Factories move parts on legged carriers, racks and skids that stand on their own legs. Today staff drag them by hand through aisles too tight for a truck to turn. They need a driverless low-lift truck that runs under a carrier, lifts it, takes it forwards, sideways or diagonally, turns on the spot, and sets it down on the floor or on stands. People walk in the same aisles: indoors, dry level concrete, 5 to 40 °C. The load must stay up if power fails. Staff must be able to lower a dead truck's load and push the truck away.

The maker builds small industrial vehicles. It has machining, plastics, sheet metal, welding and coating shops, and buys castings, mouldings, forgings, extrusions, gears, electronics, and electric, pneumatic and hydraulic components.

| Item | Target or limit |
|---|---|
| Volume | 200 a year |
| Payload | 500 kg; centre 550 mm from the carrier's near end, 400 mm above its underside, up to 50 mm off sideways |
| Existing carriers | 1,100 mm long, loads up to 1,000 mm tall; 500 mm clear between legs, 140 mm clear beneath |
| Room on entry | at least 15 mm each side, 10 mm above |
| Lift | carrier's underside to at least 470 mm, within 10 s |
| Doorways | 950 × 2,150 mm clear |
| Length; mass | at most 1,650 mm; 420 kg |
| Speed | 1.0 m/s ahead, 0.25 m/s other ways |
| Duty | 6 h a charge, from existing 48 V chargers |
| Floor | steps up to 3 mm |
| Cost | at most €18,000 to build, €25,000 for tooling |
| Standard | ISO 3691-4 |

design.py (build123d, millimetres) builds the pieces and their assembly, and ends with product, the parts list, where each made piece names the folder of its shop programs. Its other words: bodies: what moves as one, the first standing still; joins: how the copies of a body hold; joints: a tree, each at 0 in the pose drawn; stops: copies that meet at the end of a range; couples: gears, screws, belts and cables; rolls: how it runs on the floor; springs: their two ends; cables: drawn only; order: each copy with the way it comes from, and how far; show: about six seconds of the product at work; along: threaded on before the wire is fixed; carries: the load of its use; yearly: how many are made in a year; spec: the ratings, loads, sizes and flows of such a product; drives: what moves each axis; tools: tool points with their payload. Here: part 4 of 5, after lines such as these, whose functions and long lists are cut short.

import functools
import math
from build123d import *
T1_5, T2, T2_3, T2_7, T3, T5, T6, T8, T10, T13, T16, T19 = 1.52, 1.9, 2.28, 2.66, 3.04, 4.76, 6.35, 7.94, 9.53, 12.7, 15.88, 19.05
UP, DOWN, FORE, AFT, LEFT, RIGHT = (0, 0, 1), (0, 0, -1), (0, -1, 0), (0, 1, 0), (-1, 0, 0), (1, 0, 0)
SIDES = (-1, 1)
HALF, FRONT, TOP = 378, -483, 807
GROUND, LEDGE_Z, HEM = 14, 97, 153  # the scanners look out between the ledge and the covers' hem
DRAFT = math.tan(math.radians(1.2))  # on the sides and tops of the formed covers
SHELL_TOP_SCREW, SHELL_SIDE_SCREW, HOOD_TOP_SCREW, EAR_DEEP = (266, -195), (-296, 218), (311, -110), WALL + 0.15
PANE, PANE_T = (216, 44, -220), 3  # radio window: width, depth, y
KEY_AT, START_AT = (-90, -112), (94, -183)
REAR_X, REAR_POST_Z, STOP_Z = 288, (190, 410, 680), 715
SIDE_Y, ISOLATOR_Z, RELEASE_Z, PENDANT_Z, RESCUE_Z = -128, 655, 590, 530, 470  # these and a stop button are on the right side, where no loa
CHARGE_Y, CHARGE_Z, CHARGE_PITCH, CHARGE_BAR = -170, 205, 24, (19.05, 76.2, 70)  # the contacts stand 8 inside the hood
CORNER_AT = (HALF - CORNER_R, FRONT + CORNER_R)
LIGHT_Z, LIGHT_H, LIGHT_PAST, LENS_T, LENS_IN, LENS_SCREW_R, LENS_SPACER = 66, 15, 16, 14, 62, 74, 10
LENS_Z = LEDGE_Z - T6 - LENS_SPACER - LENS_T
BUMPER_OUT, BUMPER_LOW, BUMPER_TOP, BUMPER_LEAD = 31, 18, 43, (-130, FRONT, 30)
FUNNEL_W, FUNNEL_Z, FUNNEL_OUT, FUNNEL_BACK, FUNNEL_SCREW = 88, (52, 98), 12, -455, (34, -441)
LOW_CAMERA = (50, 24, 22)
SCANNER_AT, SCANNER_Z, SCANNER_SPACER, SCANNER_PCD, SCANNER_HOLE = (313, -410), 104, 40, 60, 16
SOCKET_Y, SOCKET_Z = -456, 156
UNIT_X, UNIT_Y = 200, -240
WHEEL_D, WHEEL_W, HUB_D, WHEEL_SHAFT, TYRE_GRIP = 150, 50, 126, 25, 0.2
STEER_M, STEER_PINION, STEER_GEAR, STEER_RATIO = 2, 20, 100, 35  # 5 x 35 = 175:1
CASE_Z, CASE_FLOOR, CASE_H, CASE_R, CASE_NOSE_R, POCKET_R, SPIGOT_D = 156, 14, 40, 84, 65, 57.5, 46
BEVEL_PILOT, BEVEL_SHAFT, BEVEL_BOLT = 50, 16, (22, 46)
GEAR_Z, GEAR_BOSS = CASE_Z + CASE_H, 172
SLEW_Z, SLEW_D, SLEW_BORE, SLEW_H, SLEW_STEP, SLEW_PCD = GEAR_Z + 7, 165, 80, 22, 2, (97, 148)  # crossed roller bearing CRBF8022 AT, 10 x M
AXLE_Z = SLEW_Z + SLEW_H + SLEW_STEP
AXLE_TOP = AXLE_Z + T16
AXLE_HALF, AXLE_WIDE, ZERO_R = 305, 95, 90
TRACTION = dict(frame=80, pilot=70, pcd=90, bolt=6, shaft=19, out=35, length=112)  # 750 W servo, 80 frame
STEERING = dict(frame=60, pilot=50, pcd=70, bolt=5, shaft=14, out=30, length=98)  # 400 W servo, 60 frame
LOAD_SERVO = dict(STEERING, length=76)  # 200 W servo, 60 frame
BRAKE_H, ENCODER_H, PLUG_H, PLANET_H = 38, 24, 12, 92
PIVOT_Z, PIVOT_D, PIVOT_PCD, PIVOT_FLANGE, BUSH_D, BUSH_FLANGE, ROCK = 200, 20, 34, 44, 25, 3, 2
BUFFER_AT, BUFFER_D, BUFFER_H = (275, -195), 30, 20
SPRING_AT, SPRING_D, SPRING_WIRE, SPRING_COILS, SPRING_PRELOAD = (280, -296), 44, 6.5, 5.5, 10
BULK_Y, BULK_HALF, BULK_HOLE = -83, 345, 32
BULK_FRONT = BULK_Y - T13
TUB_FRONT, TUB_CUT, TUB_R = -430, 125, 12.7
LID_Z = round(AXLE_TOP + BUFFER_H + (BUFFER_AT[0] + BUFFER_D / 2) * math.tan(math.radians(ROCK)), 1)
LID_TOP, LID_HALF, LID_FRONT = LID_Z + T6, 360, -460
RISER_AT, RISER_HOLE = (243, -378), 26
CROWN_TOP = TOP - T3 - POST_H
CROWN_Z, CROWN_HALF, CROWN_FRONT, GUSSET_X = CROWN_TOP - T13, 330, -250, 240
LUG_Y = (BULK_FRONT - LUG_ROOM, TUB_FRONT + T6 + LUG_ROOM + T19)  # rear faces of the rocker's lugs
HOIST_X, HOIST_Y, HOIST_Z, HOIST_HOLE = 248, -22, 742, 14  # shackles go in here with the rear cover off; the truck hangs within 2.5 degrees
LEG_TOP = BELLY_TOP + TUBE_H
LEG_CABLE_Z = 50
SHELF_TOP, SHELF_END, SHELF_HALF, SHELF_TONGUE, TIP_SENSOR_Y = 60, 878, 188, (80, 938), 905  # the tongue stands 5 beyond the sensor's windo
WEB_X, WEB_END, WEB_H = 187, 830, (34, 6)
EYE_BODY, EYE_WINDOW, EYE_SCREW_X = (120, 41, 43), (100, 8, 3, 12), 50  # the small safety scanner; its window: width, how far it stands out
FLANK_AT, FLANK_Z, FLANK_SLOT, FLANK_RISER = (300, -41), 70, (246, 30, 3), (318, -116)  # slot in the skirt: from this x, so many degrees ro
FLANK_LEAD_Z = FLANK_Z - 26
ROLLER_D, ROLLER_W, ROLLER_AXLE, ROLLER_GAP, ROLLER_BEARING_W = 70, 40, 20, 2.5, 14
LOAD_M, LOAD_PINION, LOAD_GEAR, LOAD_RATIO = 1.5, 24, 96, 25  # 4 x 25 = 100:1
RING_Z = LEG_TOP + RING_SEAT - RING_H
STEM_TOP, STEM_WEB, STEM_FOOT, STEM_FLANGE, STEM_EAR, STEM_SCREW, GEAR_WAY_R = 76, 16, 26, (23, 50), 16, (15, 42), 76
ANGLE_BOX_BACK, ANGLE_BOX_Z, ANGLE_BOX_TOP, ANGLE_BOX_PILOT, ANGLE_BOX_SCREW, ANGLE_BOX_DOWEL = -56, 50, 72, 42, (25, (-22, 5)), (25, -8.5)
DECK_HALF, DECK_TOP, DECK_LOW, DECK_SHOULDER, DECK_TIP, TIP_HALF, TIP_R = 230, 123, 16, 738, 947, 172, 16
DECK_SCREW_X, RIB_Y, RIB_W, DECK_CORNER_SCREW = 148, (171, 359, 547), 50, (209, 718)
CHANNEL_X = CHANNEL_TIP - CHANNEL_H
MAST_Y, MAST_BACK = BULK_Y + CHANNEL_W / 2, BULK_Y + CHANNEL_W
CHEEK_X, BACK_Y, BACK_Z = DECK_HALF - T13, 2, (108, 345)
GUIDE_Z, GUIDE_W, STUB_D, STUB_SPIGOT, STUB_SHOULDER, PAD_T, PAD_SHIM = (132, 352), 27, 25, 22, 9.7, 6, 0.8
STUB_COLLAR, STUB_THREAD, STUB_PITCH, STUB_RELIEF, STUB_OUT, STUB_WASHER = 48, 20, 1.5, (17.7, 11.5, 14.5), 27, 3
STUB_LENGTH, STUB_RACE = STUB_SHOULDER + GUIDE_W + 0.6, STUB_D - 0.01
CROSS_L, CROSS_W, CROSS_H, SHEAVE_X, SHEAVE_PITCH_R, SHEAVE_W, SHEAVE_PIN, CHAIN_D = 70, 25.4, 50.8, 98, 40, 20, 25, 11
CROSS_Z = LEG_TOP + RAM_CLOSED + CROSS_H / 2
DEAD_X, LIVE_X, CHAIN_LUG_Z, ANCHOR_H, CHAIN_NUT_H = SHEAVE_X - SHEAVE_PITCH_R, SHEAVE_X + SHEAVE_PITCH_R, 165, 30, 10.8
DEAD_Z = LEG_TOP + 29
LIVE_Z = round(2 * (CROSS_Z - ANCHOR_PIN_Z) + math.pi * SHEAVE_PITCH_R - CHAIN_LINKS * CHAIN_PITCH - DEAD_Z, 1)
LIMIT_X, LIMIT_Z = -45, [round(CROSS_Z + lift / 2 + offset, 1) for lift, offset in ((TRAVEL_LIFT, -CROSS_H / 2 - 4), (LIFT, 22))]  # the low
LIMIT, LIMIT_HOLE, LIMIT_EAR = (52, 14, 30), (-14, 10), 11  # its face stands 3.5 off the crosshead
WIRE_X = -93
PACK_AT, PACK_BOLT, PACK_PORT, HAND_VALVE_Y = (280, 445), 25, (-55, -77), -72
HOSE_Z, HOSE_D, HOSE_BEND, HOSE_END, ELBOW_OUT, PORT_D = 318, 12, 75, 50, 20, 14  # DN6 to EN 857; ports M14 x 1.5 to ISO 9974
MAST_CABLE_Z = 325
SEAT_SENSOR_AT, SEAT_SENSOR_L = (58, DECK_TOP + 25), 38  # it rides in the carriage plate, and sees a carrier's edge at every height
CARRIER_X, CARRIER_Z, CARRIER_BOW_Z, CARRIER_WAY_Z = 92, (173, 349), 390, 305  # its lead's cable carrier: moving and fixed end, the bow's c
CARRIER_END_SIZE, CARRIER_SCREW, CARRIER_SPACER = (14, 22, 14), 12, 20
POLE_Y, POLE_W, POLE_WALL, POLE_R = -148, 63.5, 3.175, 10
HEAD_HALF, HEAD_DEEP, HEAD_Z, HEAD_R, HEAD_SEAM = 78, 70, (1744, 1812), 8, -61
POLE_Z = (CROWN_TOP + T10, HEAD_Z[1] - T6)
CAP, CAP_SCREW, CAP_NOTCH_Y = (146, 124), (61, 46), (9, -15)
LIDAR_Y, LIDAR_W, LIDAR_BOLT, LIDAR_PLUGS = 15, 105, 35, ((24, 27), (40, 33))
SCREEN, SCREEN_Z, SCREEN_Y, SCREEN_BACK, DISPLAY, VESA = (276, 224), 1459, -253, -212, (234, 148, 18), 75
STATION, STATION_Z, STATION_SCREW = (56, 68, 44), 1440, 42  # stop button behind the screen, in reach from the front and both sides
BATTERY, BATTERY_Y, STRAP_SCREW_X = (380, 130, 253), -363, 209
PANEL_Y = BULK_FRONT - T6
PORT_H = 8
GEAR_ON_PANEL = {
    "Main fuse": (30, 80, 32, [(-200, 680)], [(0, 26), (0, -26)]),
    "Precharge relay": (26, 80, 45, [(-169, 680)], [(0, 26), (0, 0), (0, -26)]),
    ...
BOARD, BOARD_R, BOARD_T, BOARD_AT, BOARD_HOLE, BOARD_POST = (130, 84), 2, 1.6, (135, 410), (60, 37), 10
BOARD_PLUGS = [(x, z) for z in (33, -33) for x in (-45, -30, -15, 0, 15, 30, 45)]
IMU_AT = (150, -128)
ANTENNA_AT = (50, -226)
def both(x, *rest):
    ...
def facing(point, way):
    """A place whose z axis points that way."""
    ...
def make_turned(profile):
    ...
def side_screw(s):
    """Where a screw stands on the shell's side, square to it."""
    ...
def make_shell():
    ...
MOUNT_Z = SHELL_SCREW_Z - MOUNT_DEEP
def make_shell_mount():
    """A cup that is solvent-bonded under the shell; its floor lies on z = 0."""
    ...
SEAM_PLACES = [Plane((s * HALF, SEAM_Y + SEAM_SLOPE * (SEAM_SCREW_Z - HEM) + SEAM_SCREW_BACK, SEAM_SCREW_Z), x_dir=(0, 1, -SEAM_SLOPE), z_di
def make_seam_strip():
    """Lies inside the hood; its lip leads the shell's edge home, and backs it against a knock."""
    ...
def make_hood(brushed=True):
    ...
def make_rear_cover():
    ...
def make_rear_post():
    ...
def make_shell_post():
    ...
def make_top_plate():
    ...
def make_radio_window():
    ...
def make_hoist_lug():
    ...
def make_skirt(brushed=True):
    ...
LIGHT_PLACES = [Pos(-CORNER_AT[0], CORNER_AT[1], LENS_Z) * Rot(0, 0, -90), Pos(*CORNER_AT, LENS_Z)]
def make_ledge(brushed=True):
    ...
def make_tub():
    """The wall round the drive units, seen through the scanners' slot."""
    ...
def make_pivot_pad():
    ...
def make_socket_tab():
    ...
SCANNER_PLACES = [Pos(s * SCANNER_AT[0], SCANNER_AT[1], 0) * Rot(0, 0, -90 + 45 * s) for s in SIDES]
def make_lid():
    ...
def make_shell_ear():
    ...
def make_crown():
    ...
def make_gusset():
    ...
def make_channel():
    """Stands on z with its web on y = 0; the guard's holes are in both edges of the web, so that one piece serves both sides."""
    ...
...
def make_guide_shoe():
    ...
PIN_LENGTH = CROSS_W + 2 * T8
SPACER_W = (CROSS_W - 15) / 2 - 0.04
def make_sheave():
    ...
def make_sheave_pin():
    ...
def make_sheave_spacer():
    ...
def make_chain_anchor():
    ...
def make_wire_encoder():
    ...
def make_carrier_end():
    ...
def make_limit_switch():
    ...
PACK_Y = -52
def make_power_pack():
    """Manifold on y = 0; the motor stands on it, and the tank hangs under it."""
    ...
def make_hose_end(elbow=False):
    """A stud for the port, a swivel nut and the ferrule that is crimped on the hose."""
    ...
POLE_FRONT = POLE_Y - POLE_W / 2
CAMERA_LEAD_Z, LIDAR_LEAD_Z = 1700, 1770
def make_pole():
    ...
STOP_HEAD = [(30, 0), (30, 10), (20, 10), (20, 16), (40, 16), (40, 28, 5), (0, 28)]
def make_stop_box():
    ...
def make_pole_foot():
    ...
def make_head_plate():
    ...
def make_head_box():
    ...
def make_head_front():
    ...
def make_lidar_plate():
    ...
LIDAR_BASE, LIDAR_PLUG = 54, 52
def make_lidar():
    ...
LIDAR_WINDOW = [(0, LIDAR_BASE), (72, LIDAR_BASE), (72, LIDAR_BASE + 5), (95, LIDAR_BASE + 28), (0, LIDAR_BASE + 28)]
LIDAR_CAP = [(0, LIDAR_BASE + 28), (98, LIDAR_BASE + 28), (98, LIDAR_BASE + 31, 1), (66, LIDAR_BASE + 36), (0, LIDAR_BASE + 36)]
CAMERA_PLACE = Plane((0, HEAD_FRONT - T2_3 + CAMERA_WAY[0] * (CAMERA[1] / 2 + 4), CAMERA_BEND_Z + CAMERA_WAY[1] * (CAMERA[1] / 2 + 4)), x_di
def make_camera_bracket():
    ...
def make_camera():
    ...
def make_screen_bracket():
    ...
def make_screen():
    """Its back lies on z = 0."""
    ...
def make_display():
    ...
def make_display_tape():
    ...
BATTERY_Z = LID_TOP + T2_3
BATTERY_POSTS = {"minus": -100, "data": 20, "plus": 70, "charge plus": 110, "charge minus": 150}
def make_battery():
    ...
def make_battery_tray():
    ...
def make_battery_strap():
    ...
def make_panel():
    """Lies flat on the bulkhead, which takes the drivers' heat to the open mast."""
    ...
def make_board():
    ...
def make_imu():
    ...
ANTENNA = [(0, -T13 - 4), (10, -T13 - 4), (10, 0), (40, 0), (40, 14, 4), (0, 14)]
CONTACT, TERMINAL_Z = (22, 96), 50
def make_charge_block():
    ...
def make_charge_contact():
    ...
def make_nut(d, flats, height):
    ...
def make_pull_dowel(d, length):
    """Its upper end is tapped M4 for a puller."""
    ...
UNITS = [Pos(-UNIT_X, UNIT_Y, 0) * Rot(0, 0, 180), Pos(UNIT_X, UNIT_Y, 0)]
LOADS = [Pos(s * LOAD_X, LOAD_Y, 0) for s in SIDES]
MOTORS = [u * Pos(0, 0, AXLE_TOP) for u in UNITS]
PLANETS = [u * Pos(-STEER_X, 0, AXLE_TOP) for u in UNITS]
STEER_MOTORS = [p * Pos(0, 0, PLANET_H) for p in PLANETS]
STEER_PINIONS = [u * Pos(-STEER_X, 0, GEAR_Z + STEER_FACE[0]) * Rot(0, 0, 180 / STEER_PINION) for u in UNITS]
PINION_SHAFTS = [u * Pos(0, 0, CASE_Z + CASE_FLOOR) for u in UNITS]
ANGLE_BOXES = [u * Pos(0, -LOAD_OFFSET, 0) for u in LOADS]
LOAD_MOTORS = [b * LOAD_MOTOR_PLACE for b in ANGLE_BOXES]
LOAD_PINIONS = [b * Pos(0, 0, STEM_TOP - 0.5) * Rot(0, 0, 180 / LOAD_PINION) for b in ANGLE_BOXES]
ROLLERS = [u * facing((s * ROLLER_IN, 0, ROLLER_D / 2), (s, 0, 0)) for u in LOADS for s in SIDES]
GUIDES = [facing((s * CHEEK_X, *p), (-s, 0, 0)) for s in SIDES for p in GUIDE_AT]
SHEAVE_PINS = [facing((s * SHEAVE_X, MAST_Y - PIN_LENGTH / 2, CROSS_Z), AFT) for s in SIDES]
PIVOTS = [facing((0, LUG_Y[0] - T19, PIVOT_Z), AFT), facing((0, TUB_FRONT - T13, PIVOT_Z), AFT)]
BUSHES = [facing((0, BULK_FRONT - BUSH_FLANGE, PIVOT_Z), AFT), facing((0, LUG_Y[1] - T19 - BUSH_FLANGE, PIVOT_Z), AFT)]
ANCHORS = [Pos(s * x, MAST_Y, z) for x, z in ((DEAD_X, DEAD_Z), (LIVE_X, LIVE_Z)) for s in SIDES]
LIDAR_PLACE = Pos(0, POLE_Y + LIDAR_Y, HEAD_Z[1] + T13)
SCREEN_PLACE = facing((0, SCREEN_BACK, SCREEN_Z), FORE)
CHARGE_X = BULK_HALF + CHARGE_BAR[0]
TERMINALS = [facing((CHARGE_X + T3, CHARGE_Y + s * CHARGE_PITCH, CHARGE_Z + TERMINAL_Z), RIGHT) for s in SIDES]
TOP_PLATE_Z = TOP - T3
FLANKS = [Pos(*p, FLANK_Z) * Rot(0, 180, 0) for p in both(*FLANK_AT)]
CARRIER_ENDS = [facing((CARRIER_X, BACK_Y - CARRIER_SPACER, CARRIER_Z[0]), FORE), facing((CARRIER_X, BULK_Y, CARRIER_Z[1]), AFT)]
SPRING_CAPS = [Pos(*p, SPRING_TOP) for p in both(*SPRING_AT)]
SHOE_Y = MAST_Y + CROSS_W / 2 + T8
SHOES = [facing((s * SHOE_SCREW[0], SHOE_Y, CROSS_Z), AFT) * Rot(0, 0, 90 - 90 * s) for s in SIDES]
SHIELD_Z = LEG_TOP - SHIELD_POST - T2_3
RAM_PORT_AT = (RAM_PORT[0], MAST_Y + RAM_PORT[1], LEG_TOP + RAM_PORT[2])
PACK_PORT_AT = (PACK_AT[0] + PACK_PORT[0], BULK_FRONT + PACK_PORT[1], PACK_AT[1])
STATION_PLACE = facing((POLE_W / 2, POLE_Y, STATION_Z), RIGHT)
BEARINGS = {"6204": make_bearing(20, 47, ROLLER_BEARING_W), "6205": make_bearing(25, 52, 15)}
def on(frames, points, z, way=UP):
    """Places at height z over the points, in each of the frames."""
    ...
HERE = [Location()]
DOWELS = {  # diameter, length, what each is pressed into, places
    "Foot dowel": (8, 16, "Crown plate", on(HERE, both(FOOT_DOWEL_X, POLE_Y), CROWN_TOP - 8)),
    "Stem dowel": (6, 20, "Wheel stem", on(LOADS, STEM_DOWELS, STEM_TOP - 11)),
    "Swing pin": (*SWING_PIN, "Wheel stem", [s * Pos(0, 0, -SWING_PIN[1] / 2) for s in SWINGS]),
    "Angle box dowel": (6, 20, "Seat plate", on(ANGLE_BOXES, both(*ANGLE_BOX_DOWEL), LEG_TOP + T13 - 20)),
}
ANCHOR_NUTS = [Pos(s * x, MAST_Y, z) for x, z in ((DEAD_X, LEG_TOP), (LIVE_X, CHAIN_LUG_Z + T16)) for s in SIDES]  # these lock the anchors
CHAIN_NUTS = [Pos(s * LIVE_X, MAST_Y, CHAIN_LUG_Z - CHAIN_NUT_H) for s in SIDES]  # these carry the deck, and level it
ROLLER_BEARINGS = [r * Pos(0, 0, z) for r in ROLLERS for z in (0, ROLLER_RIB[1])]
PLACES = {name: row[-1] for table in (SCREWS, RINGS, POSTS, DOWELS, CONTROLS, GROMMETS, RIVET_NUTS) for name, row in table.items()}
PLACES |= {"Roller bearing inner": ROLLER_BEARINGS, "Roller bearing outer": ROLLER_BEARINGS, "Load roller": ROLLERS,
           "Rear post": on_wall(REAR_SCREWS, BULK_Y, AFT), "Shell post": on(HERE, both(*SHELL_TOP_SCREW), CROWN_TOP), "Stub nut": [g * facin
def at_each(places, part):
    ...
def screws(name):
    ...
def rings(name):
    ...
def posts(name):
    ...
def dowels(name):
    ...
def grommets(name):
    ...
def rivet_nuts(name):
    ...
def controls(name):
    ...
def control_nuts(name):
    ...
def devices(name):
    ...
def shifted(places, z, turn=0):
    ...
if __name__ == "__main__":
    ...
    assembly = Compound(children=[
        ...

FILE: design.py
        Pos(0, 0, GROUND) * make_belly_plate(),  # Belly plate-1
        Pos(0, MAST_BACK - 4, 0) * make_leg_tie(),  # Leg tie-1
        Pos(0, 0, LEG_TOP - T16) * make_ram_shelf(),  # Ram shelf-1
        Pos(0, 0, LEG_TOP) * make_seat_plate(),  # Seat plate-1
        Pos(0, 0, SHELF_TOP - T13) * make_nose_shelf(),  # Nose shelf-1
        *at_each([Pos(s * (WEB_X + T6 / 2) - T6 / 2, 0, SHELF_TOP) for s in SIDES], make_nose_web()),  # Nose web
        *at_each([Pos(*p, FLANK_Z) for p in both(*FLANK_AT)], make_scanner_tab()),  # Scanner tab
        *at_each([Pos(s * CHANNEL_X, MAST_Y, LEG_TOP) * Rot(0, 0, -90 * s) for s in SIDES], make_channel()),  # Guide channel
        Pos(0, 0, LEDGE_Z - T6) * make_ledge(),  # Ledge-1
        Pos(0, 0, 0) * make_skirt(),  # Skirt-1
        Pos(0, 0, LEDGE_Z) * make_tub(),  # Tub-1
        Pos(0, TUB_FRONT, 0) * make_pivot_pad(),  # Pivot pad-1
        Pos(0, 0, SOCKET_Z) * make_socket_tab(),  # Socket tab-1
        Pos(0, 0, LID_Z) * make_lid(),  # Tub lid-1
        *at_each([side_screw(s) for s in SIDES], make_shell_ear()),  # Shell ear
        Pos(0, 0, CROWN_Z) * make_crown(),  # Crown plate-1
        *at_each([Pos(s * (GUSSET_X + T10 / 2) - T10 / 2, BULK_FRONT, CROWN_Z) for s in SIDES], make_gusset()),  # Gusset
        *at_each([Pos(s * (HOIST_X + T13 / 2) - T13 / 2, 0, 0) for s in SIDES], make_hoist_lug()),  # Hoist lug
        Pos(0, 0, LEG_TOP) * make_leg_cover(),  # Leg cover-1
        Pos(0, 0, SHIELD_Z) * make_gear_shield(),  # Gear shield-1
        Pos(0, MAST_BACK + T1_5, 0) * make_mast_guard(),  # Mast guard-1

        Pos(0, 0, 0) * make_shell(),  # Shell-1
        *at_each([facing((*p, MOUNT_Z), (0, -DRAFT, 1)) for p in both(*SHELL_TOP_SCREW)], make_shell_mount()),  # Shell mount
        Pos(0, 0, 0) * make_hood(),  # Hood-1
        *at_each(shifted(SEAM_PLACES, -T3), make_seam_strip()),  # Seam strip
        Pos(0, 0, 0) * make_rear_cover(),  # Rear cover-1
        Pos(0, 0, TOP_PLATE_Z) * make_top_plate(),  # Top plate-1
        Pos(0, PANE[2], TOP_PLATE_Z - PANE_T) * make_radio_window(),  # Radio window-1
        Pos(0, 0, 0) * make_bumper_rail(),  # Bumper rail-1
        Pos(0, 0, 0) * make_bumper(),  # Bumper-1
        *at_each(LIGHT_PLACES, make_light_lens()),  # Light lens
        *at_each(LIGHT_PLACES, make_light_strip()),  # Light strip
        Pos(0, 0, 0) * make_funnel(),  # Camera funnel-1
        Pos(0, 0, 0) * make_low_camera(),  # Low camera-1
        *at_each(SCANNER_PLACES, make_scanner()),  # Safety scanner
        Pos(0, SOCKET_Y, SOCKET_Z) * make_call_antenna(),  # Call antenna-1
        Pos(0, TIP_SENSOR_Y, SHELF_TOP) * make_small_scanner(),  # Tip sensor-1
        *at_each(FLANKS, make_small_scanner()),  # Flank scanner

        Pos(0, UNIT_Y, AXLE_Z) * make_axle(),  # Rocker axle-1
        Pos(0, LUG_Y[1] - T19, PIVOT_Z) * Rot(0, 0, 180) * make_rocker_lug(),  # Rocker lug-1
        Pos(0, LUG_Y[0], PIVOT_Z) * make_pin_lug(),  # Pin lug-1
        *at_each(BUSHES, make_turned(BUSH)),  # Rocker bush
        *at_each(PIVOTS, make_pivot_pin()),  # Pivot pin
        *at_each(on(HERE, both(*BUFFER_AT), AXLE_TOP), make_buffer()),  # Rocker buffer
        *at_each(on(HERE, both(*SPRING_AT), AXLE_TOP), make_rocker_spring()),  # Rocker spring
        *at_each(SPRING_CAPS, make_spring_cap()),  # Spring cap
        *at_each([u * Pos(ZERO_R, 0, GEAR_Z + 25.5) for u in UNITS], make_zero_switch()),  # Zero switch
        *at_each(shifted(UNITS, SLEW_Z), make_slew_inner()),  # Slewing inner ring
        *at_each(shifted(UNITS, SLEW_Z), make_slew_outer()),  # Slewing outer ring
        *at_each(shifted(UNITS, SLEW_Z + SLEW_H), make_slew_seat()),  # Slewing seat
        *at_each(shifted(UNITS, GEAR_Z), make_steering_gear()),  # Steering gear
        *at_each(shifted(UNITS, CASE_Z), make_gear_case()),  # Gear case
        *at_each(shifted(UNITS, CASE_Z + CASE_H), make_case_lid()),  # Case lid
        *at_each(UNITS, make_bevel_case()),  # Bevel gearbox
        *at_each([u * SPUR_PLACE for u in UNITS], make_bevel_shaft(bevel_input(), BEVEL_SHAFT, SPUR_SEAT, 6)),  # Bevel input
        *at_each([u * WHEEL_PLACE for u in UNITS], make_bevel_shaft(bevel_output(), WHEEL_SHAFT, HUB_SEAT, 8)),  # Bevel output

        *at_each([u * SPUR_PLACE for u in UNITS], make_spur_gear()),  # Spur gear
        *at_each([u * WHEEL_PLACE for u in UNITS], make_wheel_hub()),  # Wheel hub
        *at_each([u * WHEEL_PLACE for u in UNITS], make_turned(TYRE)),  # Drive tyre
        *at_each(PINION_SHAFTS, make_pinion_shaft()),  # Pinion shaft
        *at_each(MOTORS, make_stator(TRACTION)),  # Traction stator
        *at_each(MOTORS, make_rotor(TRACTION, brake=True)),  # Traction rotor
        *at_each(shifted(MOTORS, TRACTION["length"]), make_brake()),  # Traction brake
        *at_each(shifted(MOTORS, TRACTION["length"] + BRAKE_H), make_encoder()),  # Traction encoder
        *at_each(PLANETS, make_planet_case()),  # Planetary gearbox
        *at_each(shifted(PLANETS, 0, 180 / STEER_PINION), make_planet_carrier()),  # Planet carrier
        *at_each(STEER_MOTORS, make_sun()),  # Sun shaft
        *at_each(STEER_PINIONS, make_steering_pinion()),  # Steering pinion
        *at_each(STEER_MOTORS, make_stator(STEERING)),  # Steering stator
        *at_each(STEER_MOTORS, make_rotor(STEERING)),  # Steering rotor
        *at_each(shifted(STEER_MOTORS, STEERING["length"]), make_encoder()),  # Steering encoder

        *at_each(shifted(LOADS, RING_Z), make_ring_inner()),  # Swivel inner ring
        *at_each(shifted(LOADS, RING_Z), make_ring_outer()),  # Swivel outer ring
        *at_each(shifted(LOADS, STEM_TOP), make_load_gear()),  # Swivel gear
        *at_each(LOADS, make_wheel_stem()),  # Wheel stem
        *at_each([u * facing((0, 0, ROLLER_D / 2), RIGHT) for u in LOADS], make_roller_axle()),  # Roller axle
        *at_each(ROLLERS, make_turned(LOAD_ROLLER)),  # Load roller
        *at_each(ROLLER_BEARINGS, BEARINGS["6204"][0]),  # Roller bearing inner
        *at_each(ROLLER_BEARINGS, BEARINGS["6204"][1]),  # Roller bearing outer
        *at_each(ANGLE_BOXES, make_angle_case()),  # Angle gearbox
        *at_each(shifted(ANGLE_BOXES, ANGLE_BOX_TOP), make_gearbox_bridge()),  # Gearbox bridge
        *at_each(shifted(ANGLE_BOXES, 0, 180 / LOAD_PINION), make_angle_output()),  # Angle output
        *at_each(LOAD_MOTORS, make_sun()),  # Angle input
        *at_each(LOAD_PINIONS, make_load_pinion()),  # Swivel pinion
        *at_each(LOAD_MOTORS, make_stator(LOAD_SERVO)),  # Swivel stator
        *at_each(LOAD_MOTORS, make_rotor(LOAD_SERVO)),  # Swivel rotor
        *at_each(shifted(LOAD_MOTORS, LOAD_SERVO["length"]), make_encoder()),  # Swivel encoder

        Pos(0, 0, DECK_TOP - T6) * make_deck_plate(),  # Deck plate-1
        *at_each([Pos(-DECK_HALF, 0, 0), Pos(CHEEK_X, 0, 0)], make_cheek()),  # Deck cheek
        *at_each([Pos(0, y, DECK_TOP - T6 - T10) for y in RIB_Y], make_deck_rib()),  # Deck rib
        *at_each([Pos(x, y, DECK_TOP - T6 - T10) * Rot(0, 0, 180 * (x < 0)) for x, y in both(*DECK_CORNER_SCREW)], make_deck_tab()),  # Deck tab
        Pos(0, 0, 0) * make_nose_skirt(),  # Nose skirt-1
        Pos(0, BACK_Y + T10, 0) * make_back_plate(),  # Carriage plate-1
        Pos(0, 0, 0) * make_backrest(),  # Backrest-1
        *at_each([Pos(s * LIVE_X, MAST_Y, CHAIN_LUG_Z) for s in SIDES], make_chain_lug()),  # Chain lug
        *at_each(GUIDES, make_stub_axle()),  # Stub axle
        *at_each(PLACES["Stub nut"], make_nut(STUB_THREAD, 30, 10)),  # Stub nut
        *at_each(shifted(GUIDES, STUB_SHOULDER + 0.3), make_guide_roller()),  # Guide roller
        *at_each(shifted(GUIDES, STUB_LENGTH + PAD_SHIM), make_thrust_pad()),  # Thrust pad
        Pos(0, MAST_Y, LEG_TOP) * make_ram_barrel(),  # Ram barrel-1
        Pos(0, MAST_Y, LEG_TOP) * make_ram_rod(),  # Ram rod-1
        Pos(0, MAST_Y, CROSS_Z) * make_cross_block(),  # Crosshead block-1
        Pos(0, MAST_Y - CROSS_W / 2, CROSS_Z) * make_cross_plate(),  # Crosshead plate-1
        Pos(0, SHOE_Y, CROSS_Z) * make_cross_guide(),  # Crosshead guide-1
        *at_each(SHOES, make_guide_shoe()),  # Guide shoe
        *at_each(SHEAVE_PINS, make_sheave_pin()),  # Sheave pin
        *at_each(shifted(SHEAVE_PINS, (PIN_LENGTH - SHEAVE_W) / 2), make_sheave()),  # Sheave
        *at_each(shifted(SHEAVE_PINS, (PIN_LENGTH - 15) / 2), BEARINGS["6205"][0]),  # Sheave bearing inner
        *at_each(shifted(SHEAVE_PINS, (PIN_LENGTH - 15) / 2), BEARINGS["6205"][1]),  # Sheave bearing outer
        *at_each([p * Pos(0, 0, z) for p in SHEAVE_PINS for z in ((PIN_LENGTH - 15) / 2 - SPACER_W, (PIN_LENGTH + 15) / 2)], make_sheave_spacer()),  # Sheave spacer
        *at_each(ANCHORS, make_chain_anchor()),  # Chain anchor
        *at_each(ANCHOR_NUTS, make_nut(12, 18, 6)),  # Anchor nut
        *at_each(CHAIN_NUTS, make_nut(12, 18, CHAIN_NUT_H)),  # Chain nut
        Pos(WIRE_X, MAST_Y, LEG_TOP) * make_wire_encoder(),  # Height encoder-1
        *at_each(CARRIER_ENDS, make_carrier_end()),  # Carrier end
        *at_each([Pos(LIMIT_X, BULK_Y, z) for z in LIMIT_Z], make_limit_switch()),  # Limit switch
        Pos(PACK_AT[0], BULK_FRONT, PACK_AT[1]) * make_power_pack(),  # Power pack-1
        Pos(*RAM_PORT_AT) * make_hose_end(),  # Hose end-1
        facing(PACK_PORT_AT, LEFT) * Rot(0, 0, 180) * make_hose_end(elbow=True),  # Hose elbow-1

        Pos(0, POLE_Y, 0) * make_pole(),  # Pole-1
        Pos(0, POLE_Y, CROWN_TOP) * make_pole_foot(),  # Pole foot-1
        STATION_PLACE * make_stop_box(),  # Stop box-1
        STATION_PLACE * Pos(0, 0, STATION[2]) * make_turned([(0, 0), *STOP_HEAD]),  # Stop box button-1
        Pos(0, POLE_Y, POLE_Z[1]) * make_head_plate(),  # Head plate-1
        Pos(0, POLE_Y, HEAD_Z[0]) * make_head_box(),  # Head box-1
        Pos(0, POLE_Y, HEAD_Z[0]) * make_head_front(),  # Head front-1
        Pos(0, POLE_Y, HEAD_Z[1]) * make_lidar_plate(),  # Lidar plate-1
        LIDAR_PLACE * make_lidar(),  # Lidar-1
        LIDAR_PLACE * make_turned(LIDAR_WINDOW),  # Lidar window-1
        LIDAR_PLACE * make_turned(LIDAR_CAP),  # Lidar cap-1
        Pos(0, 0, 0) * make_camera_bracket(),  # Camera bracket-1
        CAMERA_PLACE * make_camera(),  # Depth camera-1
        Pos(0, POLE_FRONT, SCREEN_Z) * make_screen_bracket(),  # Screen bracket-1
        SCREEN_PLACE * make_screen(),  # Touchscreen-1
        SCREEN_PLACE * make_display(),  # Display glass-1
        SCREEN_PLACE * make_display_tape(),  # Display tape-1
        *grommets("Screen grommet"),  # Screen grommet
        *grommets("Pole grommet"),  # Pole grommet
        *grommets("Scanner grommet"),  # Scanner grommet
        *grommets("Riser grommet"),  # Riser grommet
        *grommets("Bulkhead grommet"),  # Bulkhead grommet
        *rivet_nuts("Screen rivet nut"),  # Screen rivet nut
        *rivet_nuts("Camera rivet nut"),  # Camera rivet nut
        *rivet_nuts("Stop box rivet nut"),  # Stop box rivet nut

        Pos(0, BATTERY_Y, LID_TOP) * make_battery_tray(),  # Battery tray-1
        Pos(0, BATTERY_Y, BATTERY_Z) * make_battery(),  # Battery-1
        Pos(0, BATTERY_Y, BATTERY_Z) * make_battery_strap(),  # Battery strap-1
        Pos(0, BULK_FRONT, 0) * make_panel(),  # Electrical panel-1
        *devices("Main fuse"),  # Main fuse
        *devices("Precharge relay"),  # Precharge relay
        *devices("Contactor"),  # Contactor
        *devices("Busbar"),  # Busbar
        *devices("Converter"),  # Converter
        *devices("Fuse block"),  # Fuse block
        *devices("Servo driver"),  # Servo driver
        *devices("Computer"),  # Computer
        *devices("Safety controller"),  # Safety controller
        *devices("Network switch"),  # Network switch
        facing((BOARD_AT[0], PANEL_Y - BOARD_POST, BOARD_AT[1]), FORE) * make_board(),  # IO board-1
        Pos(*IMU_AT, LID_TOP) * make_imu(),  # Inertial sensor-1
        *at_each(on(HERE, both(*ANTENNA_AT), CROWN_TOP), make_turned(ANTENNA)),  # Antenna
        *at_each(on(HERE, both(*ANTENNA_AT), CROWN_Z - 3), make_nut(10, 14, 3)),  # Antenna nut
        Pos(BULK_HALF, CHARGE_Y, CHARGE_Z) * make_charge_block(),  # Charge block-1
        *at_each([Pos(CHARGE_X, CHARGE_Y + s * CHARGE_PITCH, CHARGE_Z) for s in SIDES], make_charge_contact()),  # Charge contact
        *at_each(shifted(TERMINALS, -T3 - 4.7), make_nut(5, 8, 4.7)),  # Terminal nut
        *controls("Stop button"),  # Stop button
        *control_nuts("Stop button"),  # Stop button nut
        *controls("Isolator"),  # Isolator
        *control_nuts("Isolator"),  # Isolator nut
        *controls("Release switch"),  # Release switch
        *control_nuts("Release switch"),  # Release switch nut
        *controls("Pendant socket"),  # Pendant socket
        *control_nuts("Pendant socket"),  # Pendant socket nut
        *controls("Rescue socket"),  # Rescue socket
        *control_nuts("Rescue socket"),  # Rescue socket nut
        *controls("Pallet sensor"),  # Pallet sensor
        *control_nuts("Pallet sensor"),  # Pallet sensor nut
        *controls("Speaker"),  # Speaker
        *control_nuts("Speaker"),  # Speaker nut
        *controls("Key switch"),  # Key switch
        *control_nuts("Key switch"),  # Key switch nut
        *controls("Start button"),  # Start button
        *control_nuts("Start button"),  # Start button nut

        *at_each(PLACES["Rear post"], make_rear_post()),  # Rear post
        *at_each(PLACES["Shell post"], make_shell_post()),  # Shell post
        *posts("Top post"),  # Top post
        *posts("Board post"),  # Board post
        *posts("Shield post"),  # Shield post
        *dowels("Foot dowel"),  # Foot dowel
        *dowels("Stem dowel"),  # Stem dowel
        *dowels("Swing pin"),  # Swing pin
        *at_each(PLACES["Angle box dowel"], make_pull_dowel(*DOWELS["Angle box dowel"][:2])),  # Angle box dowel
        *rings("Spur washer"),  # Spur washer
        *rings("Wheel washer"),  # Wheel washer
        *rings("Pinion washer"),  # Pinion washer
        *rings("Rocker shim"),  # Rocker shim
        *rings("Spring guide"),  # Spring guide
        *rings("Spring post"),  # Spring post
        *rings("Chain keeper"),  # Chain keeper
        *rings("Shoe sleeve"),  # Shoe sleeve
        *rings("Roller spacer"),  # Roller spacer
        *rings("Roller washer"),  # Roller washer
        *rings("Stub washer"),  # Stub washer
        *rings("Pad shim"),  # Pad shim
        *rings("Sheave washer"),  # Sheave washer
        *rings("Needle bearing"),  # Needle bearing
        *rings("Lift stop"),  # Lift stop
        *rings("Lens spacer"),  # Lens spacer
        *rings("Scanner spacer"),  # Scanner spacer
        *rings("Rear cover washer"),  # Rear cover washer
        *rings("Shell washer"),  # Shell washer
        *rings("Side sleeve"),  # Side sleeve
        *rings("Rod washer"),  # Rod washer
        *rings("Carrier spacer"),  # Carrier spacer
        *screws("Slewing screw"),  # Slewing screw
        *screws("Case screw"),  # Case screw
        *screws("Case lid screw"),  # Case lid screw
        *screws("Bevel screw"),  # Bevel screw
        *screws("Spur screw"),  # Spur screw
        *screws("Wheel screw"),  # Wheel screw
        *screws("Shaft set screw"),  # Shaft set screw
        *screws("Traction motor screw"),  # Traction motor screw
        *screws("Planet screw"),  # Planet screw
        *screws("Steering motor screw"),  # Steering motor screw
        *screws("Pinion screw"),  # Pinion screw
        *screws("Spring guide screw"),  # Spring guide screw
        *screws("Spring cap screw"),  # Spring cap screw
        *screws("Pivot screw"),  # Pivot screw
        *screws("Seat screw"),  # Seat screw
        *screws("Ring screw"),  # Ring screw
        *screws("Stem screw"),  # Stem screw
        *screws("Shield screw"),  # Shield screw
        *screws("Roller screw"),  # Roller screw
        *screws("Load motor screw"),  # Load motor screw
        *screws("Load set screw"),  # Load set screw
        *screws("Angle box screw"),  # Angle box screw
        *screws("Tip sensor screw"),  # Tip sensor screw
        *screws("Leg cover screw"),  # Leg cover screw
        *screws("Deck screw"),  # Deck screw
        *screws("Sun screw"),  # Sun screw
        *screws("Stop screw"),  # Stop screw
        *screws("Backrest screw"),  # Backrest screw
        *screws("Keeper screw"),  # Keeper screw
        *screws("Shoe screw"),  # Shoe screw
        *screws("Rod screw"),  # Rod screw
        *screws("Moving end screw"),  # Moving end screw
        *screws("Fixed end screw"),  # Fixed end screw
        *screws("Flank screw"),  # Flank screw
        *screws("Pad screw"),  # Pad screw
        *screws("Sheave screw"),  # Sheave screw
        *screws("Ram screw"),  # Ram screw
        *screws("Encoder screw"),  # Encoder screw
        *screws("Limit screw"),  # Limit screw
        *screws("Pack screw"),  # Pack screw
        *screws("Guard screw"),  # Guard screw
        *screws("Rail screw"),  # Rail screw
        *screws("Lens screw"),  # Lens screw
        *screws("Funnel screw"),  # Funnel screw
        *screws("Low camera screw"),  # Low camera screw
        *screws("Scanner screw"),  # Scanner screw
        *screws("Strap screw"),  # Strap screw
        *screws("IMU screw"),  # IMU screw
        *screws("Panel screw"),  # Panel screw
        *screws("Device screw"),  # Device screw
        *screws("Board screw"),  # Board screw
        *screws("Charge block screw"),  # Charge block screw
        *screws("Contact screw"),  # Contact screw
        *screws("Terminal screw"),  # Terminal screw
        *screws("Stop box screw"),  # Stop box screw
        *screws("Foot screw"),  # Foot screw
        *screws("Lidar screw"),  # Lidar screw
        *screws("Lidar plate screw"),  # Lidar plate screw
        *screws("Camera screw"),  # Camera screw
        *screws("Camera bracket screw"),  # Camera bracket screw
        *screws("Screen bracket screw"),  # Screen bracket screw
        *screws("Screen screw"),  # Screen screw
        *screws("Hood flange screw"),  # Hood flange screw
        *screws("Seam screw"),  # Seam screw
        *screws("Top screw"),  # Top screw
        *screws("Rear cover screw"),  # Rear cover screw
        *screws("Shell top screw"),  # Shell top screw
        *screws("Shell side screw"),  # Shell side screw
    ])


# ================================================================ wiring
def lead(d, finish, *corners, bend=None):
    """A cable along straights, bent round each corner; a corner is a point of the frame, or (body, point)."""
    bodies = [c[0] if len(c) == 2 else "frame" for c in corners]
    points = [Vector(c[1] if len(c) == 2 else c) for c in corners]
    ways = [(b - a).normalized() for a, b in zip(points, points[1:])]
    through = [(bodies[0], points[0], ways[0])]
    for body, p, a, b in zip(bodies[1:], points[1:], ways, ways[1:]):
        reach = max((bend or 3.3 * d) * math.tan(math.radians(a.get_angle(b)) / 2), d)
        through += [(body, p - a * reach, a), (body, p + b * reach, b)]
    through.append((bodies[-1], points[-1], ways[-1]))
    return {"d": d, "finish": finish, "through": [[body, [round(v, 2) for v in p], [round(v, 4) for v in way]] for body, p, way in through]}


def socket(name, k, copy=0):
    if name == "IO board":
        return (BOARD_AT[0] + BOARD_PLUGS[k][0], PANEL_Y - BOARD_POST - BOARD_T, BOARD_AT[1] + BOARD_PLUGS[k][1])
    _, _, deep, places, sockets = GEAR_ON_PANEL[name]
    return (places[copy][0] + sockets[k][0], PANEL_Y - deep - PORT_H, places[copy][1] + sockets[k][1])


def into(lane, *port):
    """The end of a cable that runs in the plane y = lane, in front of the panel, and turns into a socket."""
    x, y, z = socket(*port)
    return [(x, lane, z), (x, y, z)]


def patch(d, finish, a, b, lane):
    start, end = into(lane, *a)[::-1], into(lane, *b)
    (x0, _, z0), (x1, _, z1) = start[1], end[0]
    return lead(d, finish, *start, *([(x0, lane, z1)] if min(abs(x1 - x0), abs(z1 - z0)) > 7 * d else []), *end)


def from_front(start, z, x, lane, *port):
    """From the lid's side, between battery and motors, and between the steering motors to the panel."""
    gap = BATTERY_Y + BATTERY[1] / 2 + 9
    return [(*start, z), (math.copysign(RISER_AT[0] - 11, start[0]), gap, z), (x, gap, z), (x, lane, z), *into(lane, *port)]


def down_pole(x, y, lane, *port):
    return [(x, POLE_Y + y, CROWN_Z - 20), (x, lane - 22, CROWN_Z - 20), (x, lane - 22, 500), (x, lane, 462), *into(lane, *port)]


def from_motor(place, servo, brake, copy, k):
    x, y, z = (place * Pos(0, 0, servo_end(servo, brake) + PLUG_H)).position
    px, _, pz = socket("Servo driver", k, copy)
    return [("axle", (x, y, z)), ("axle", (x, y, pz + 45 * brake)), *into(y + 22, "Servo driver", k, copy)] if abs(px - x) > 60 else [("axle", (x, y, z)), ("axle", (x, y, pz)), socket("Servo driver", k, copy)]


def from_leg(x):
    return [(x, 120, LEG_CABLE_Z), (x, BULK_FRONT - 25, LEG_CABLE_Z), (x, BULK_FRONT - 25, LID_TOP + 22)]


def chain(s):
    """Leaf chain BL422, 12.7 pitch, 22 kN: from the ram shelf over a sheave to the carriage."""
    over = [["ram", [s * (SHEAVE_X - SHEAVE_PITCH_R * math.cos(a)), MAST_Y, CROSS_Z + SHEAVE_PITCH_R * math.sin(a)], [s * math.sin(a), 0, math.cos(a)]] for a in (k * math.pi / 4 for k in range(5))]
    return {"d": CHAIN_D, "finish": "blackened steel", "through": [["frame", [s * DEAD_X, MAST_Y, DEAD_Z + ANCHOR_H - 5], list(UP)], *over, ["deck", [s * LIVE_X, MAST_Y, LIVE_Z + ANCHOR_H - 5], list(DOWN)]]}


CARRIER_Y = (BACK_Y - CARRIER_SPACER - CARRIER_END_SIZE[2] / 2, BULK_Y + CARRIER_END_SIZE[2] / 2)


def carrier_run():
    """Up from the carriage, over a bow that rises at half its speed, under the right sheave, and down to the bulkhead."""
    mid, r, half = sum(CARRIER_Y) / 2, (CARRIER_Y[0] - CARRIER_Y[1]) / 2, CARRIER_END_SIZE[1] / 2
    bow = [["ram", [CARRIER_X, mid + r * math.cos(a), CARRIER_BOW_Z + r * math.sin(a)], [0, -math.sin(a), math.cos(a)]] for a in (k * math.pi / 4 for k in range(5))]
    return [["deck", [CARRIER_X, CARRIER_Y[0], CARRIER_Z[0] + half], list(UP)], *bow, ["frame", [CARRIER_X, CARRIER_Y[1], CARRIER_Z[1] + half], list(DOWN)]]


RED, BLACK, ORANGE, GREY, YELLOW, GREEN, VIOLET = "#b02018 plastic", "black rubber", "#e07010 plastic", "#77797c plastic", "#d8b810 plastic", "#2f8a4a plastic", "#6a3d8f plastic"
POST_AT = {name: (x, BATTERY_Y + 45, BATTERY_Z + BATTERY[2] + 12) for name, x in BATTERY_POSTS.items()}
over_post = lambda name, rise: [(*POST_AT[name][:2], POST_AT[name][2] + rise), POST_AT[name]]
PACK_POSTS = both(18, BULK_FRONT + PACK_Y, PACK_AT[1] + 192)
LIDAR_Z = HEAD_Z[1] + T13

# Supply rails
#   48 V, 40 Ah LiFePO4 pack with its own protection -> isolator -> 63 A fuse -> main contactor -> busbar; 10 mm2, 8 A in laden travel, 75 A for seconds.
#     The drivers share that 75 A, so peak torque is for starting and for kerbs, up to half speed. The precharge relay fills them through 22 ohm before the contactor closes.
#     Mean draw 230 W: 130 at rest, 80 for travel during 40 % of the time, half of it laden, and 20 for lifting; 1920 Wh lasts 8.3 h, and 6.1 h with a fifth of it gone and a tenth more draw.
#   48 V busbar, 40 A a branch -> three two-axis servo drivers (6 mm2; 2 x 20 A rated, 2 x 60 A peak), and pump contactor -> power pack (10 mm2, 25 A).
#   24 V, 10 A converter, fed ahead of the contactor -> fuse block -> computer, safety controller, IO board, network switch, and the drivers' logic and brakes.
#     The computer's 24 V outputs feed lidar and touchscreen, the switch feeds the low camera over Ethernet, and the safety controller feeds its sensors.
#     The key switch's second pole works the converter's remote input, so that a parked truck draws 2 mA.
#   5 V, 0.3 A regulator on the IO board -> its controller and CAN transceiver.
#   The charge contacts reach the pack's charge port, which is dead until the pack has found the charger.
# Drives: one hybrid cable (phases, safety encoder, and the 24 V brake where there is one) from each motor to its channel.
#   Driver 1: left traction and steering. Driver 2: both load wheel swivels. Driver 3: right traction and steering.
#   CANopen runs from the computer, its master, through the drivers to the IO board, which ends it behind a five-pin plug and a TVS diode.
#   A two-channel safety bus runs from the safety controller through the drivers: stop and torque off out, safe wheel speeds and steering angles back.
#   The release key feeds the brakes with torque off, from the 24 V chain or, with a dead pack or fuse, from any 24 V battery at the rescue socket (1 A).
#   A hexagon key through the hood opens the pack's hand valve and lowers the load. A stranded truck can then be pushed, unless its wheels stand crosswise: nothing turns them straight yet.
# Safety controller: both corner scanners, both flank scanners, tip scanner, bumper, three stop buttons, travel height switch, key switch, start button, pendant and both contactors' mirror contacts in;
#   both contactors' coils and the precharge relay out. It switches the scanners' fields with speed and direction (ISO 3691-4).
#   Only travel body first with the deck under its travel height is allowed 1.18 m/s. Deck first, sideways or turning, the limit is 0.3 m/s, with the sounder on.
#   Above the travel height the truck only runs straight along its deck, at 0.3 m/s: sideways it would tip at 0.18 g there, and at 0.14 g with the load 50 off centre.
#   At the travel height, with 500 kg centred (50 off centre), a load wheel unit leaves the floor at 0.14 g (0.07), and the truck tips at 0.26 g (0.20).
#   Every stop is therefore a monitored motor ramp (1.7 m/s2 straight ahead, 0.5 sideways or turning) with the pump contactor open, and the brakes close at rest.
#   After a stop button or the bumper the main contactor drops too, 0.8 s later at most (IEC 60204-1, category 1).
#   Only a loss of power or a missed ramp closes the brakes in motion: 2 x 2.5 N m x 20 / 75 mm = 1330 N, 0.19 g laden with the losses, which is under the tipping limit.
#   The flank scanners watch the floor beside the leg, which the tub hides from the corner scanners, in travel and in lowering; a carrier's legs are cut out of their fields.
#   Lowering halts at the travel height, with the cheeks 120 above the floor, and goes on after 2 s of the sounder, only while flank and tip fields are clear.
#   Pump and lowering valve are each fed through both contactors in series, and a welded contact bars the restart.
# Computer: lidar, depth camera, low camera, touchscreen, inertial sensor, antennas, battery data, network switch, drivers and IO board (CAN).
# IO board: pump relay and lowering valve, both light strips and the speaker out; upper limit switch, height encoder, zero switches and pallet sensor in,
#   and the safety controller's copies of the travel height switch and the tip scanner's warning field.
CABLES = [
    *(chain(s) for s in SIDES),
    lead(HOSE_D, BLACK, (*RAM_PORT_AT[:2], RAM_PORT_AT[2] + HOSE_END), (*RAM_PORT_AT[:2], HOSE_Z), (RAM_PORT_AT[0], PACK_PORT_AT[1], HOSE_Z), (PACK_PORT_AT[0] - ELBOW_OUT, PACK_PORT_AT[1], HOSE_Z),
         (PACK_PORT_AT[0] - ELBOW_OUT, PACK_PORT_AT[1], PACK_AT[1] - HOSE_END), bend=HOSE_BEND),
    {"d": 1, "finish": "stainless steel", "through": [["frame", [WIRE_X, MAST_Y + CROSS_W / 2 + T8 / 2, LEG_TOP + 52], list(UP)], ["ram", [WIRE_X, MAST_Y + CROSS_W / 2 + T8 / 2, CROSS_Z - CROSS_H / 2 - 4], list(UP)]]},
    # 48 V
    lead(7, RED, POST_AT["plus"], (*POST_AT["plus"][:2], ISOLATOR_Z - 5), (PACK_AT[0] + 5, POST_AT["plus"][1], ISOLATOR_Z - 5), (PACK_AT[0] + 5, SIDE_Y - 4, ISOLATOR_Z - 5), (HALF - 55, SIDE_Y - 4, ISOLATOR_Z - 5)),
    lead(7, RED, (HALF - 55, SIDE_Y + 4, ISOLATOR_Z + 5), (PACK_AT[0] - 4, SIDE_Y + 4, ISOLATOR_Z + 5), (PACK_AT[0] - 4, -278, ISOLATOR_Z + 5), *into(-278, "Main fuse", 1)),
    patch(7, RED, ("Main fuse", 0), ("Contactor", 0), -198),
    patch(7, RED, ("Contactor", 1), ("Busbar", 1), -206),
    patch(3, RED, ("Contactor", 0), ("Precharge relay", 0), -178),
    patch(3, RED, ("Precharge relay", 2), ("Contactor", 1), -186),
    lead(7, BLACK, *over_post("minus", 109)[::-1], *into(-260, "Busbar", 5)),
    *(patch(5, colour, ("Busbar", k + 5 * n), ("Servo driver", n, copy), -184 - 7 * copy - 21 * n) for copy, k in enumerate((0, 2, 3)) for n, colour in enumerate((RED, BLACK))),
    patch(7, RED, ("Busbar", 4), ("Contactor", 0, 1), -228),
    *(lead(7, colour, (PACK_AT[0] + x, y, z), (PACK_AT[0] + x, y, z + rise), (PACK_AT[0] + x, lane, z + rise), *into(lane, *port))
      for (x, y, z), colour, rise, lane, port in zip(PACK_POSTS, (RED, BLACK), (26, 38), (-212, -238), (("Contactor", 1, 1), ("Busbar", 9)))),
    patch(4, RED, ("Contactor", 0), ("Converter", 0), -218),
    patch(4, BLACK, ("Busbar", 9), ("Converter", 1), -176),
    *(lead(6, colour, (CHARGE_X + T3, CHARGE_Y + s * CHARGE_PITCH, CHARGE_Z + CONTACT[1] - 35), (CHARGE_X + T3, CHARGE_Y + s * CHARGE_PITCH, 330), (340, -270 + 10 * s, 420), (300, BATTERY_Y + 45, POST_AT[name][2] + 42 + 8 * s), *over_post(name, 42 + 8 * s))
      for s, colour, name in ((1, RED, "charge plus"), (-1, BLACK, "charge minus"))),
    # 24 V and data on the panel
    patch(4, GREY, ("Converter", 2), ("Fuse block", 0), -168),
    *(patch(4, GREY, ("Fuse block", k + 1), port, -172 - 4 * k) for k, port in enumerate((("IO board", 0), ("Computer", 4), ("Safety controller", 3), ("Network switch", 4), ("Servo driver", 9, 2)))),
    *(patch(5, colour, ("Servo driver", k + 1, copy), ("Servo driver", k, copy + 1), -181) for colour, k in ((VIOLET, 2), (YELLOW, 6), (GREY, 8)) for copy in (0, 1)),
    patch(5, VIOLET, ("Computer", 8), ("Servo driver", 2, 0), -179),
    patch(5, VIOLET, ("Servo driver", 3, 2), ("IO board", 7), -196),
    patch(5, YELLOW, ("Safety controller", 1), ("Servo driver", 6, 0), -185),
    *(patch(4, YELLOW, ("Safety controller", k), port, lane) for k, port, lane in ((0, ("Contactor", 2, 0), -190), (15, ("Contactor", 2, 1), -200), (12, ("Precharge relay", 1), -195))),
    *(patch(3, GREY, ("Safety controller", k), ("IO board", plug), lane) for k, plug, lane in ((14, 1, -164), (19, 9, -168))),

    patch(4, GREEN, ("Computer", 9), ("Network switch", 3), -174),
    patch(4, GREEN, ("Safety controller", 7), ("Network switch", 1), -174),
    lead(3, GREY, (REAR_X, -45, STOP_Z), (REAR_X, -265, STOP_Z), (REAR_X, -265, 480), (180, -170, 480), *into(-170, "IO board", 6)),
    lead(4, VIOLET, *over_post("data", 30)[::-1], (-10, -250, POST_AT["data"][2] + 30), (-25, -190, 480), *into(-190, "Computer", 3)),
    lead(4, GREY, (IMU_AT[0], IMU_AT[1] - 19, LID_TOP + 10), (IMU_AT[0], -172, LID_TOP + 10), (-120, -172, LID_TOP + 10), *into(-172, "Computer", 6)),
    lead(4, GREY, (PACK_AT[0] + 22, BULK_FRONT - 138, PACK_AT[1]), (PACK_AT[0] + 22, -255, PACK_AT[1]), (PACK_AT[0] + 22, -255, 606), (210, -244, 606), *into(-244, "Contactor", 3, 1)),
    patch(4, GREY, ("Contactor", 3, 1), ("Contactor", 3, 0), -250),
    lead(4, GREY, *into(-200, "IO board", 5)[::-1], (120, -168, 600), (-60, -168, 610), (-114, -182, 620), *into(-182, "Contactor", 3)),
    # motors
    *(lead(9, ORANGE, *from_motor(MOTORS[n], TRACTION, True, 2 * n, 4 + n)) for n in (0, 1)),
    *(lead(7, ORANGE, *from_motor(STEER_MOTORS[n], STEERING, False, 2 * n, 5 - n)) for n in (0, 1)),
    *(lead(7, ORANGE, tuple((place * Pos(0, 0, servo_end(LOAD_SERVO, False) + PLUG_H)).position), (place.position.X, 440, ANGLE_BOX_Z), *from_leg(x), (x, -192, LID_TOP + 22), (x, -192, 440), *into(-192, "Servo driver", k, 1))
      for place, x, k in zip(LOAD_MOTORS, (-84, -74), (4, 5))),
    # sensors and lights
    lead(5, YELLOW, (0, TIP_SENSOR_Y - 21, SHELF_TOP + 6), (0, 720, SHELF_TOP + 6), (0, 440, LEG_CABLE_Z), *from_leg(-64), (-64, -172, LID_TOP + 22), *into(-172, "Safety controller", 16)),
    *(lead(4, YELLOW, (s * FLANK_AT[0], FLANK_AT[1] - EYE_BODY[1] / 2, FLANK_LEAD_Z), (s * FLANK_AT[0], FLANK_RISER[1], FLANK_LEAD_Z), (s * FLANK_RISER[0], FLANK_RISER[1], FLANK_LEAD_Z + 40),
           (s * FLANK_RISER[0], FLANK_RISER[1], LID_TOP + 17), (s * FLANK_RISER[0], lane, LID_TOP + 17), (socket("Safety controller", k)[0], lane, LID_TOP + 17), *into(lane, "Safety controller", k))
      for s, k, lane in zip(SIDES, (20, 21), (-180, -187))),
    *(lead(3, GREY, ("axle", (s * (UNIT_X + ZERO_R), UNIT_Y, GEAR_Z + 65.5)), *from_front((s * (UNIT_X + ZERO_R), UNIT_Y), 362, 6 * s, -176, "IO board", k)) for s, k in zip(SIDES, (10, 11))),
    *(lead(6, YELLOW, (s * SCANNER_AT[0], SCANNER_AT[1], LID_Z - SCANNER_SPACER + 14), (s * SCANNER_AT[0], SCANNER_AT[1], 332), *from_front((s * (RISER_AT[0] - 18), SCANNER_AT[1]), 332, 22 * s, -188, "Safety controller", k)) for s, k in zip(SIDES, (8, 11))),
    *(lead(4, GREY, (s * (CORNER_AT[0] + 41), CORNER_AT[1] - 41, LENS_Z + LENS_T / 2), (s * (RISER_AT[0] + 4), RISER_AT[1], LENS_Z + LENS_T / 2), *from_front((s * (RISER_AT[0] + 4), RISER_AT[1]), 320, 13 * s, -183, "IO board", k))
      for s, k in zip(SIDES, (12, 13))),
    lead(4, YELLOW, (BUMPER_LEAD[0], FRONT - T2_7, BUMPER_LEAD[2]), (BUMPER_LEAD[0], -410, BUMPER_LEAD[2]), (2 - RISER_AT[0], RISER_AT[1] - 5, BUMPER_LEAD[2]),
         *from_front((2 - RISER_AT[0], RISER_AT[1] - 5), 342, -4, -178, "Safety controller", 9)),
    lead(5, GREEN, (0, FUNNEL_BACK + LOW_CAMERA[1], 73), (0, -402, 73), (200, -402, 73), (RISER_AT[0] - 3, RISER_AT[1] - 4, 73), *from_front((RISER_AT[0] - 3, RISER_AT[1] - 4), 344, 4, -186, "Network switch", 2)),
    lead(3, BLACK, (0, SOCKET_Y, SOCKET_Z + 12), (0, SOCKET_Y, 310), (RISER_AT[0] + 18, SOCKET_Y + 10, 310), *from_front((RISER_AT[0] + 18, -350), 310, 30, -192, "Computer", 10)),
    *(lead(3, GREY, (LIMIT_X - LIMIT[0] / 2, BULK_Y + 5, z), (LIMIT_X - 38 - dx, BULK_Y + 5, z), (LIMIT_X - 38 - dx, BULK_Y + 5, 410), (LIMIT_X - 15 - dx, BULK_Y + 5, 370), (LIMIT_X - 15 - dx, BULK_Y + 5, MAST_CABLE_Z + 4),
           (LIMIT_X - 15 - dx, -162 - dx, MAST_CABLE_Z + 4), (x, -162 - dx, 360), *into(-162 - dx, *port))
      for z, dx, x, port in zip(LIMIT_Z, (0, 4), (-40, 70), (("Safety controller", 17), ("IO board", 2)))),
    lead(4, GREY, (WIRE_X, MAST_Y - 14, LEG_TOP + 52), (WIRE_X, MAST_Y - 14, 180), (LIMIT_X - 12, BULK_Y + 6, 260), (LIMIT_X - 12, BULK_Y + 6, MAST_CABLE_Z - 8), (LIMIT_X - 12, -170, MAST_CABLE_Z - 8), (105, -170, 340), *into(-170, "IO board", 8)),
    {"d": 8, "finish": "black plastic", "through": carrier_run()},
    {"d": 3, "finish": GREY, "through": [
        *lead(3, GREY, *(("deck", (x, CARRIER_Y[0], z)) for x, z in ((SEAT_SENSOR_AT[0] + 8, SEAT_SENSOR_AT[1]), (CARRIER_X, SEAT_SENSOR_AT[1]), (CARRIER_X, CARRIER_Z[0]))))["through"], *carrier_run(),
        *lead(3, GREY, (CARRIER_X, CARRIER_Y[1], CARRIER_Z[1]), (CARRIER_X, CARRIER_Y[1], CARRIER_WAY_Z), (CARRIER_X, -140, CARRIER_WAY_Z), (CARRIER_X, -140, 345), (CARRIER_X, -180, 385), *into(-180, "IO board", 3))["through"]]},
    # controls
    *(lead(5, YELLOW, *start, (start[-1][0], -255, STOP_Z), (start[-1][0], -255, 620), (30 * s, -255, 620), (30 * s, -192, 480), *into(-192, "Safety controller", k))
      for s, k, start in zip(SIDES, (4, 2), ([(-REAR_X, -45, STOP_Z)], [(HALF - 45, SIDE_Y, STOP_Z), (REAR_X + 20, SIDE_Y, STOP_Z)]))),
    *(lead(4, colour, (HALF - 26, SIDE_Y, z), (HALF - 44, SIDE_Y, z), (HALF - 44, -284, z), (x, -284, z), (x, lane, z), *into(lane, *port))
      for colour, z, x, lane, port in ((GREY, RELEASE_Z, -130, -200, ("Servo driver", 8, 0)), (YELLOW, PENDANT_Z, 36, -204, ("Safety controller", 10)))),
    *(lead(3, YELLOW, (x, y, TOP - 26), (x, y, CROWN_Z - 12), (x, -245, CROWN_Z - 12), (15 * s, -245, 640), (15 * s, -196, 470), *into(-196, "Safety controller", k)) for s, (x, y), k in zip(SIDES, (KEY_AT, START_AT), (5, 6))),
    lead(3, GREY, (KEY_AT[0] + 5, KEY_AT[1], TOP - 26), (KEY_AT[0] + 5, KEY_AT[1], CROWN_Z - 8), (KEY_AT[0] + 5, -222, CROWN_Z - 8), (socket("Converter", 3)[0], -222, CROWN_Z - 8), *into(-222, "Converter", 3)),
    lead(4, GREY, (HALF - 26, SIDE_Y, RESCUE_Z), (HALF - 44, SIDE_Y, RESCUE_Z), (HALF - 44, SIDE_Y + 20, RESCUE_Z + 30), (HALF - 44, SIDE_Y + 20, RELEASE_Z - 30), (HALF - 44, SIDE_Y + 5, RELEASE_Z), (HALF - 26, SIDE_Y + 5, RELEASE_Z)),
    *(lead(3, BLACK, (x, y, CROWN_Z - 4), (x, y, 640), (x / 2, -194, 475), *into(-194, "Computer", k)) for (x, y), k in zip(both(*ANTENNA_AT), (0, 1))),
    # inside the pole
    *(lead(4, BLACK, (-LIDAR_W / 2 - LIDAR_PLUG, POLE_Y + LIDAR_Y + y, LIDAR_Z + z), (-LIDAR_W / 2 - LIDAR_PLUG - 22, POLE_Y + LIDAR_Y + y, LIDAR_Z + z), (-LIDAR_W / 2 - LIDAR_PLUG - 22, POLE_Y + notch, LIDAR_Z - 4),
           (-56, POLE_Y + notch, LIDAR_Z - 4), (-56, POLE_Y + notch / 3, LIDAR_LEAD_Z), (-12, POLE_Y + notch / 3, LIDAR_LEAD_Z), *down_pole(-12, notch / 2, -186 - 5 * n, *port))
      for n, ((y, z), notch, port) in enumerate(zip(LIDAR_PLUGS, CAP_NOTCH_Y[::-1], (("Computer", 2), ("Network switch", 0))))),
    lead(4, BLACK, tuple((CAMERA_PLACE * Pos(0, -14, 0)).position), (0, POLE_FRONT - 11, CAMERA_LEAD_Z + 4), (0, POLE_Y + 8, CAMERA_LEAD_Z), *down_pole(0, 8, -181, "Computer", 5)),
    lead(6, BLACK, (0, SCREEN_BACK, SCREEN_Z), (0, POLE_Y - 8, SCREEN_Z), *down_pole(10, -8, -190, "Computer", 7)),
    lead(4, YELLOW, (POLE_W / 2 + 12, POLE_Y, STATION_Z), (10, POLE_Y, STATION_Z), *down_pole(10, 10, -200, "Safety controller", 13)),
]


# ================================================================ the product
DARK, LIGHT, STEEL, BLACKENED = "#404042 paint", "#acacae paint", "structural steel S355", "blackened steel"
S235, DC01, C45 = "mild steel S235", "steel DC01", "steel C45"
MADE = {
    (STEEL, DARK): ["Bulkhead", "Leg tube", "Belly plate", "Leg tie", "Ram shelf", "Seat plate", "Nose shelf", "Tube cap", "Nose web", "Scanner tab", "Guide channel", "Ledge", "Tub", "Pivot pad", "Socket tab", "Tub lid", "Shell ear", "Crown plate", "Gusset", "Hoist lug",
                    "Rocker axle", "Rocker lug", "Pin lug", "Deck rib", "Deck tab", "Deck cheek", "Carriage plate", "Chain lug", "Crosshead block", "Crosshead plate", "Crosshead guide"],
    (STEEL, LIGHT): ["Deck plate"],
    (S235, DARK): ["Skirt", "Nose skirt", "Pole", "Pole foot", "Head plate"],
    (DC01, DARK): ["Leg cover", "Mast guard", "Backrest", "Bumper rail", "Head box", "Head front", "Camera bracket", "Screen bracket", "Battery tray", "Battery strap"],
    (DC01, "zinc steel"): ["Case lid", "Gear shield", "Seam strip"],
    (STEEL, "zinc steel"): ["Wheel stem", "Wheel hub", "Sheave spacer", "Slewing seat", "Spring cap"],
    ("free-cutting steel 11SMnPb30", "zinc steel"): ["Rear post", "Shell post"],
    ("spring steel", BLACKENED): ["Rocker spring"],
    (C45, BLACKENED): ["Steering pinion", "Spur gear", "Pinion shaft", "Swivel pinion", "Roller axle", "Sheave", "Sheave pin"],
    ("alloy steel 42CrMo4", BLACKENED): ["Steering gear", "Swivel gear", "Pivot pin", "Guide roller"],
    ("case-hardening steel 16MnCr5", BLACKENED): ["Stub axle"],
    ("aluminium 5052-H32", DARK): ["Hood"],
    ("aluminium 5052-H32", LIGHT): ["Top plate"],
    ("aluminium 6061-T6", DARK): ["Lidar plate"],
    ("aluminium 6061-T6", "aluminium"): ["Gear case", "Electrical panel", "Gearbox bridge"],
    ("phosphor bronze", "phosphor bronze"): ["Thrust pad"],
    ("copper", "copper"): ["Charge contact"],
    ("acetal (POM)", "black plastic"): ["Charge block", "Guide shoe"],
    ("ABS", "#4468e0 plastic"): ["Shell", "Shell mount"],
    ("ABS", "#404042 plastic"): ["Rear cover"],
    ("PETG", "#2c2c2e plastic"): ["Camera funnel"],
    ("acrylic", "#1fae3a plastic"): ["Light lens"],
    ("acrylic", "black plastic"): ["Radio window"],
    ("FR4", "green plastic"): ["IO board"],
}
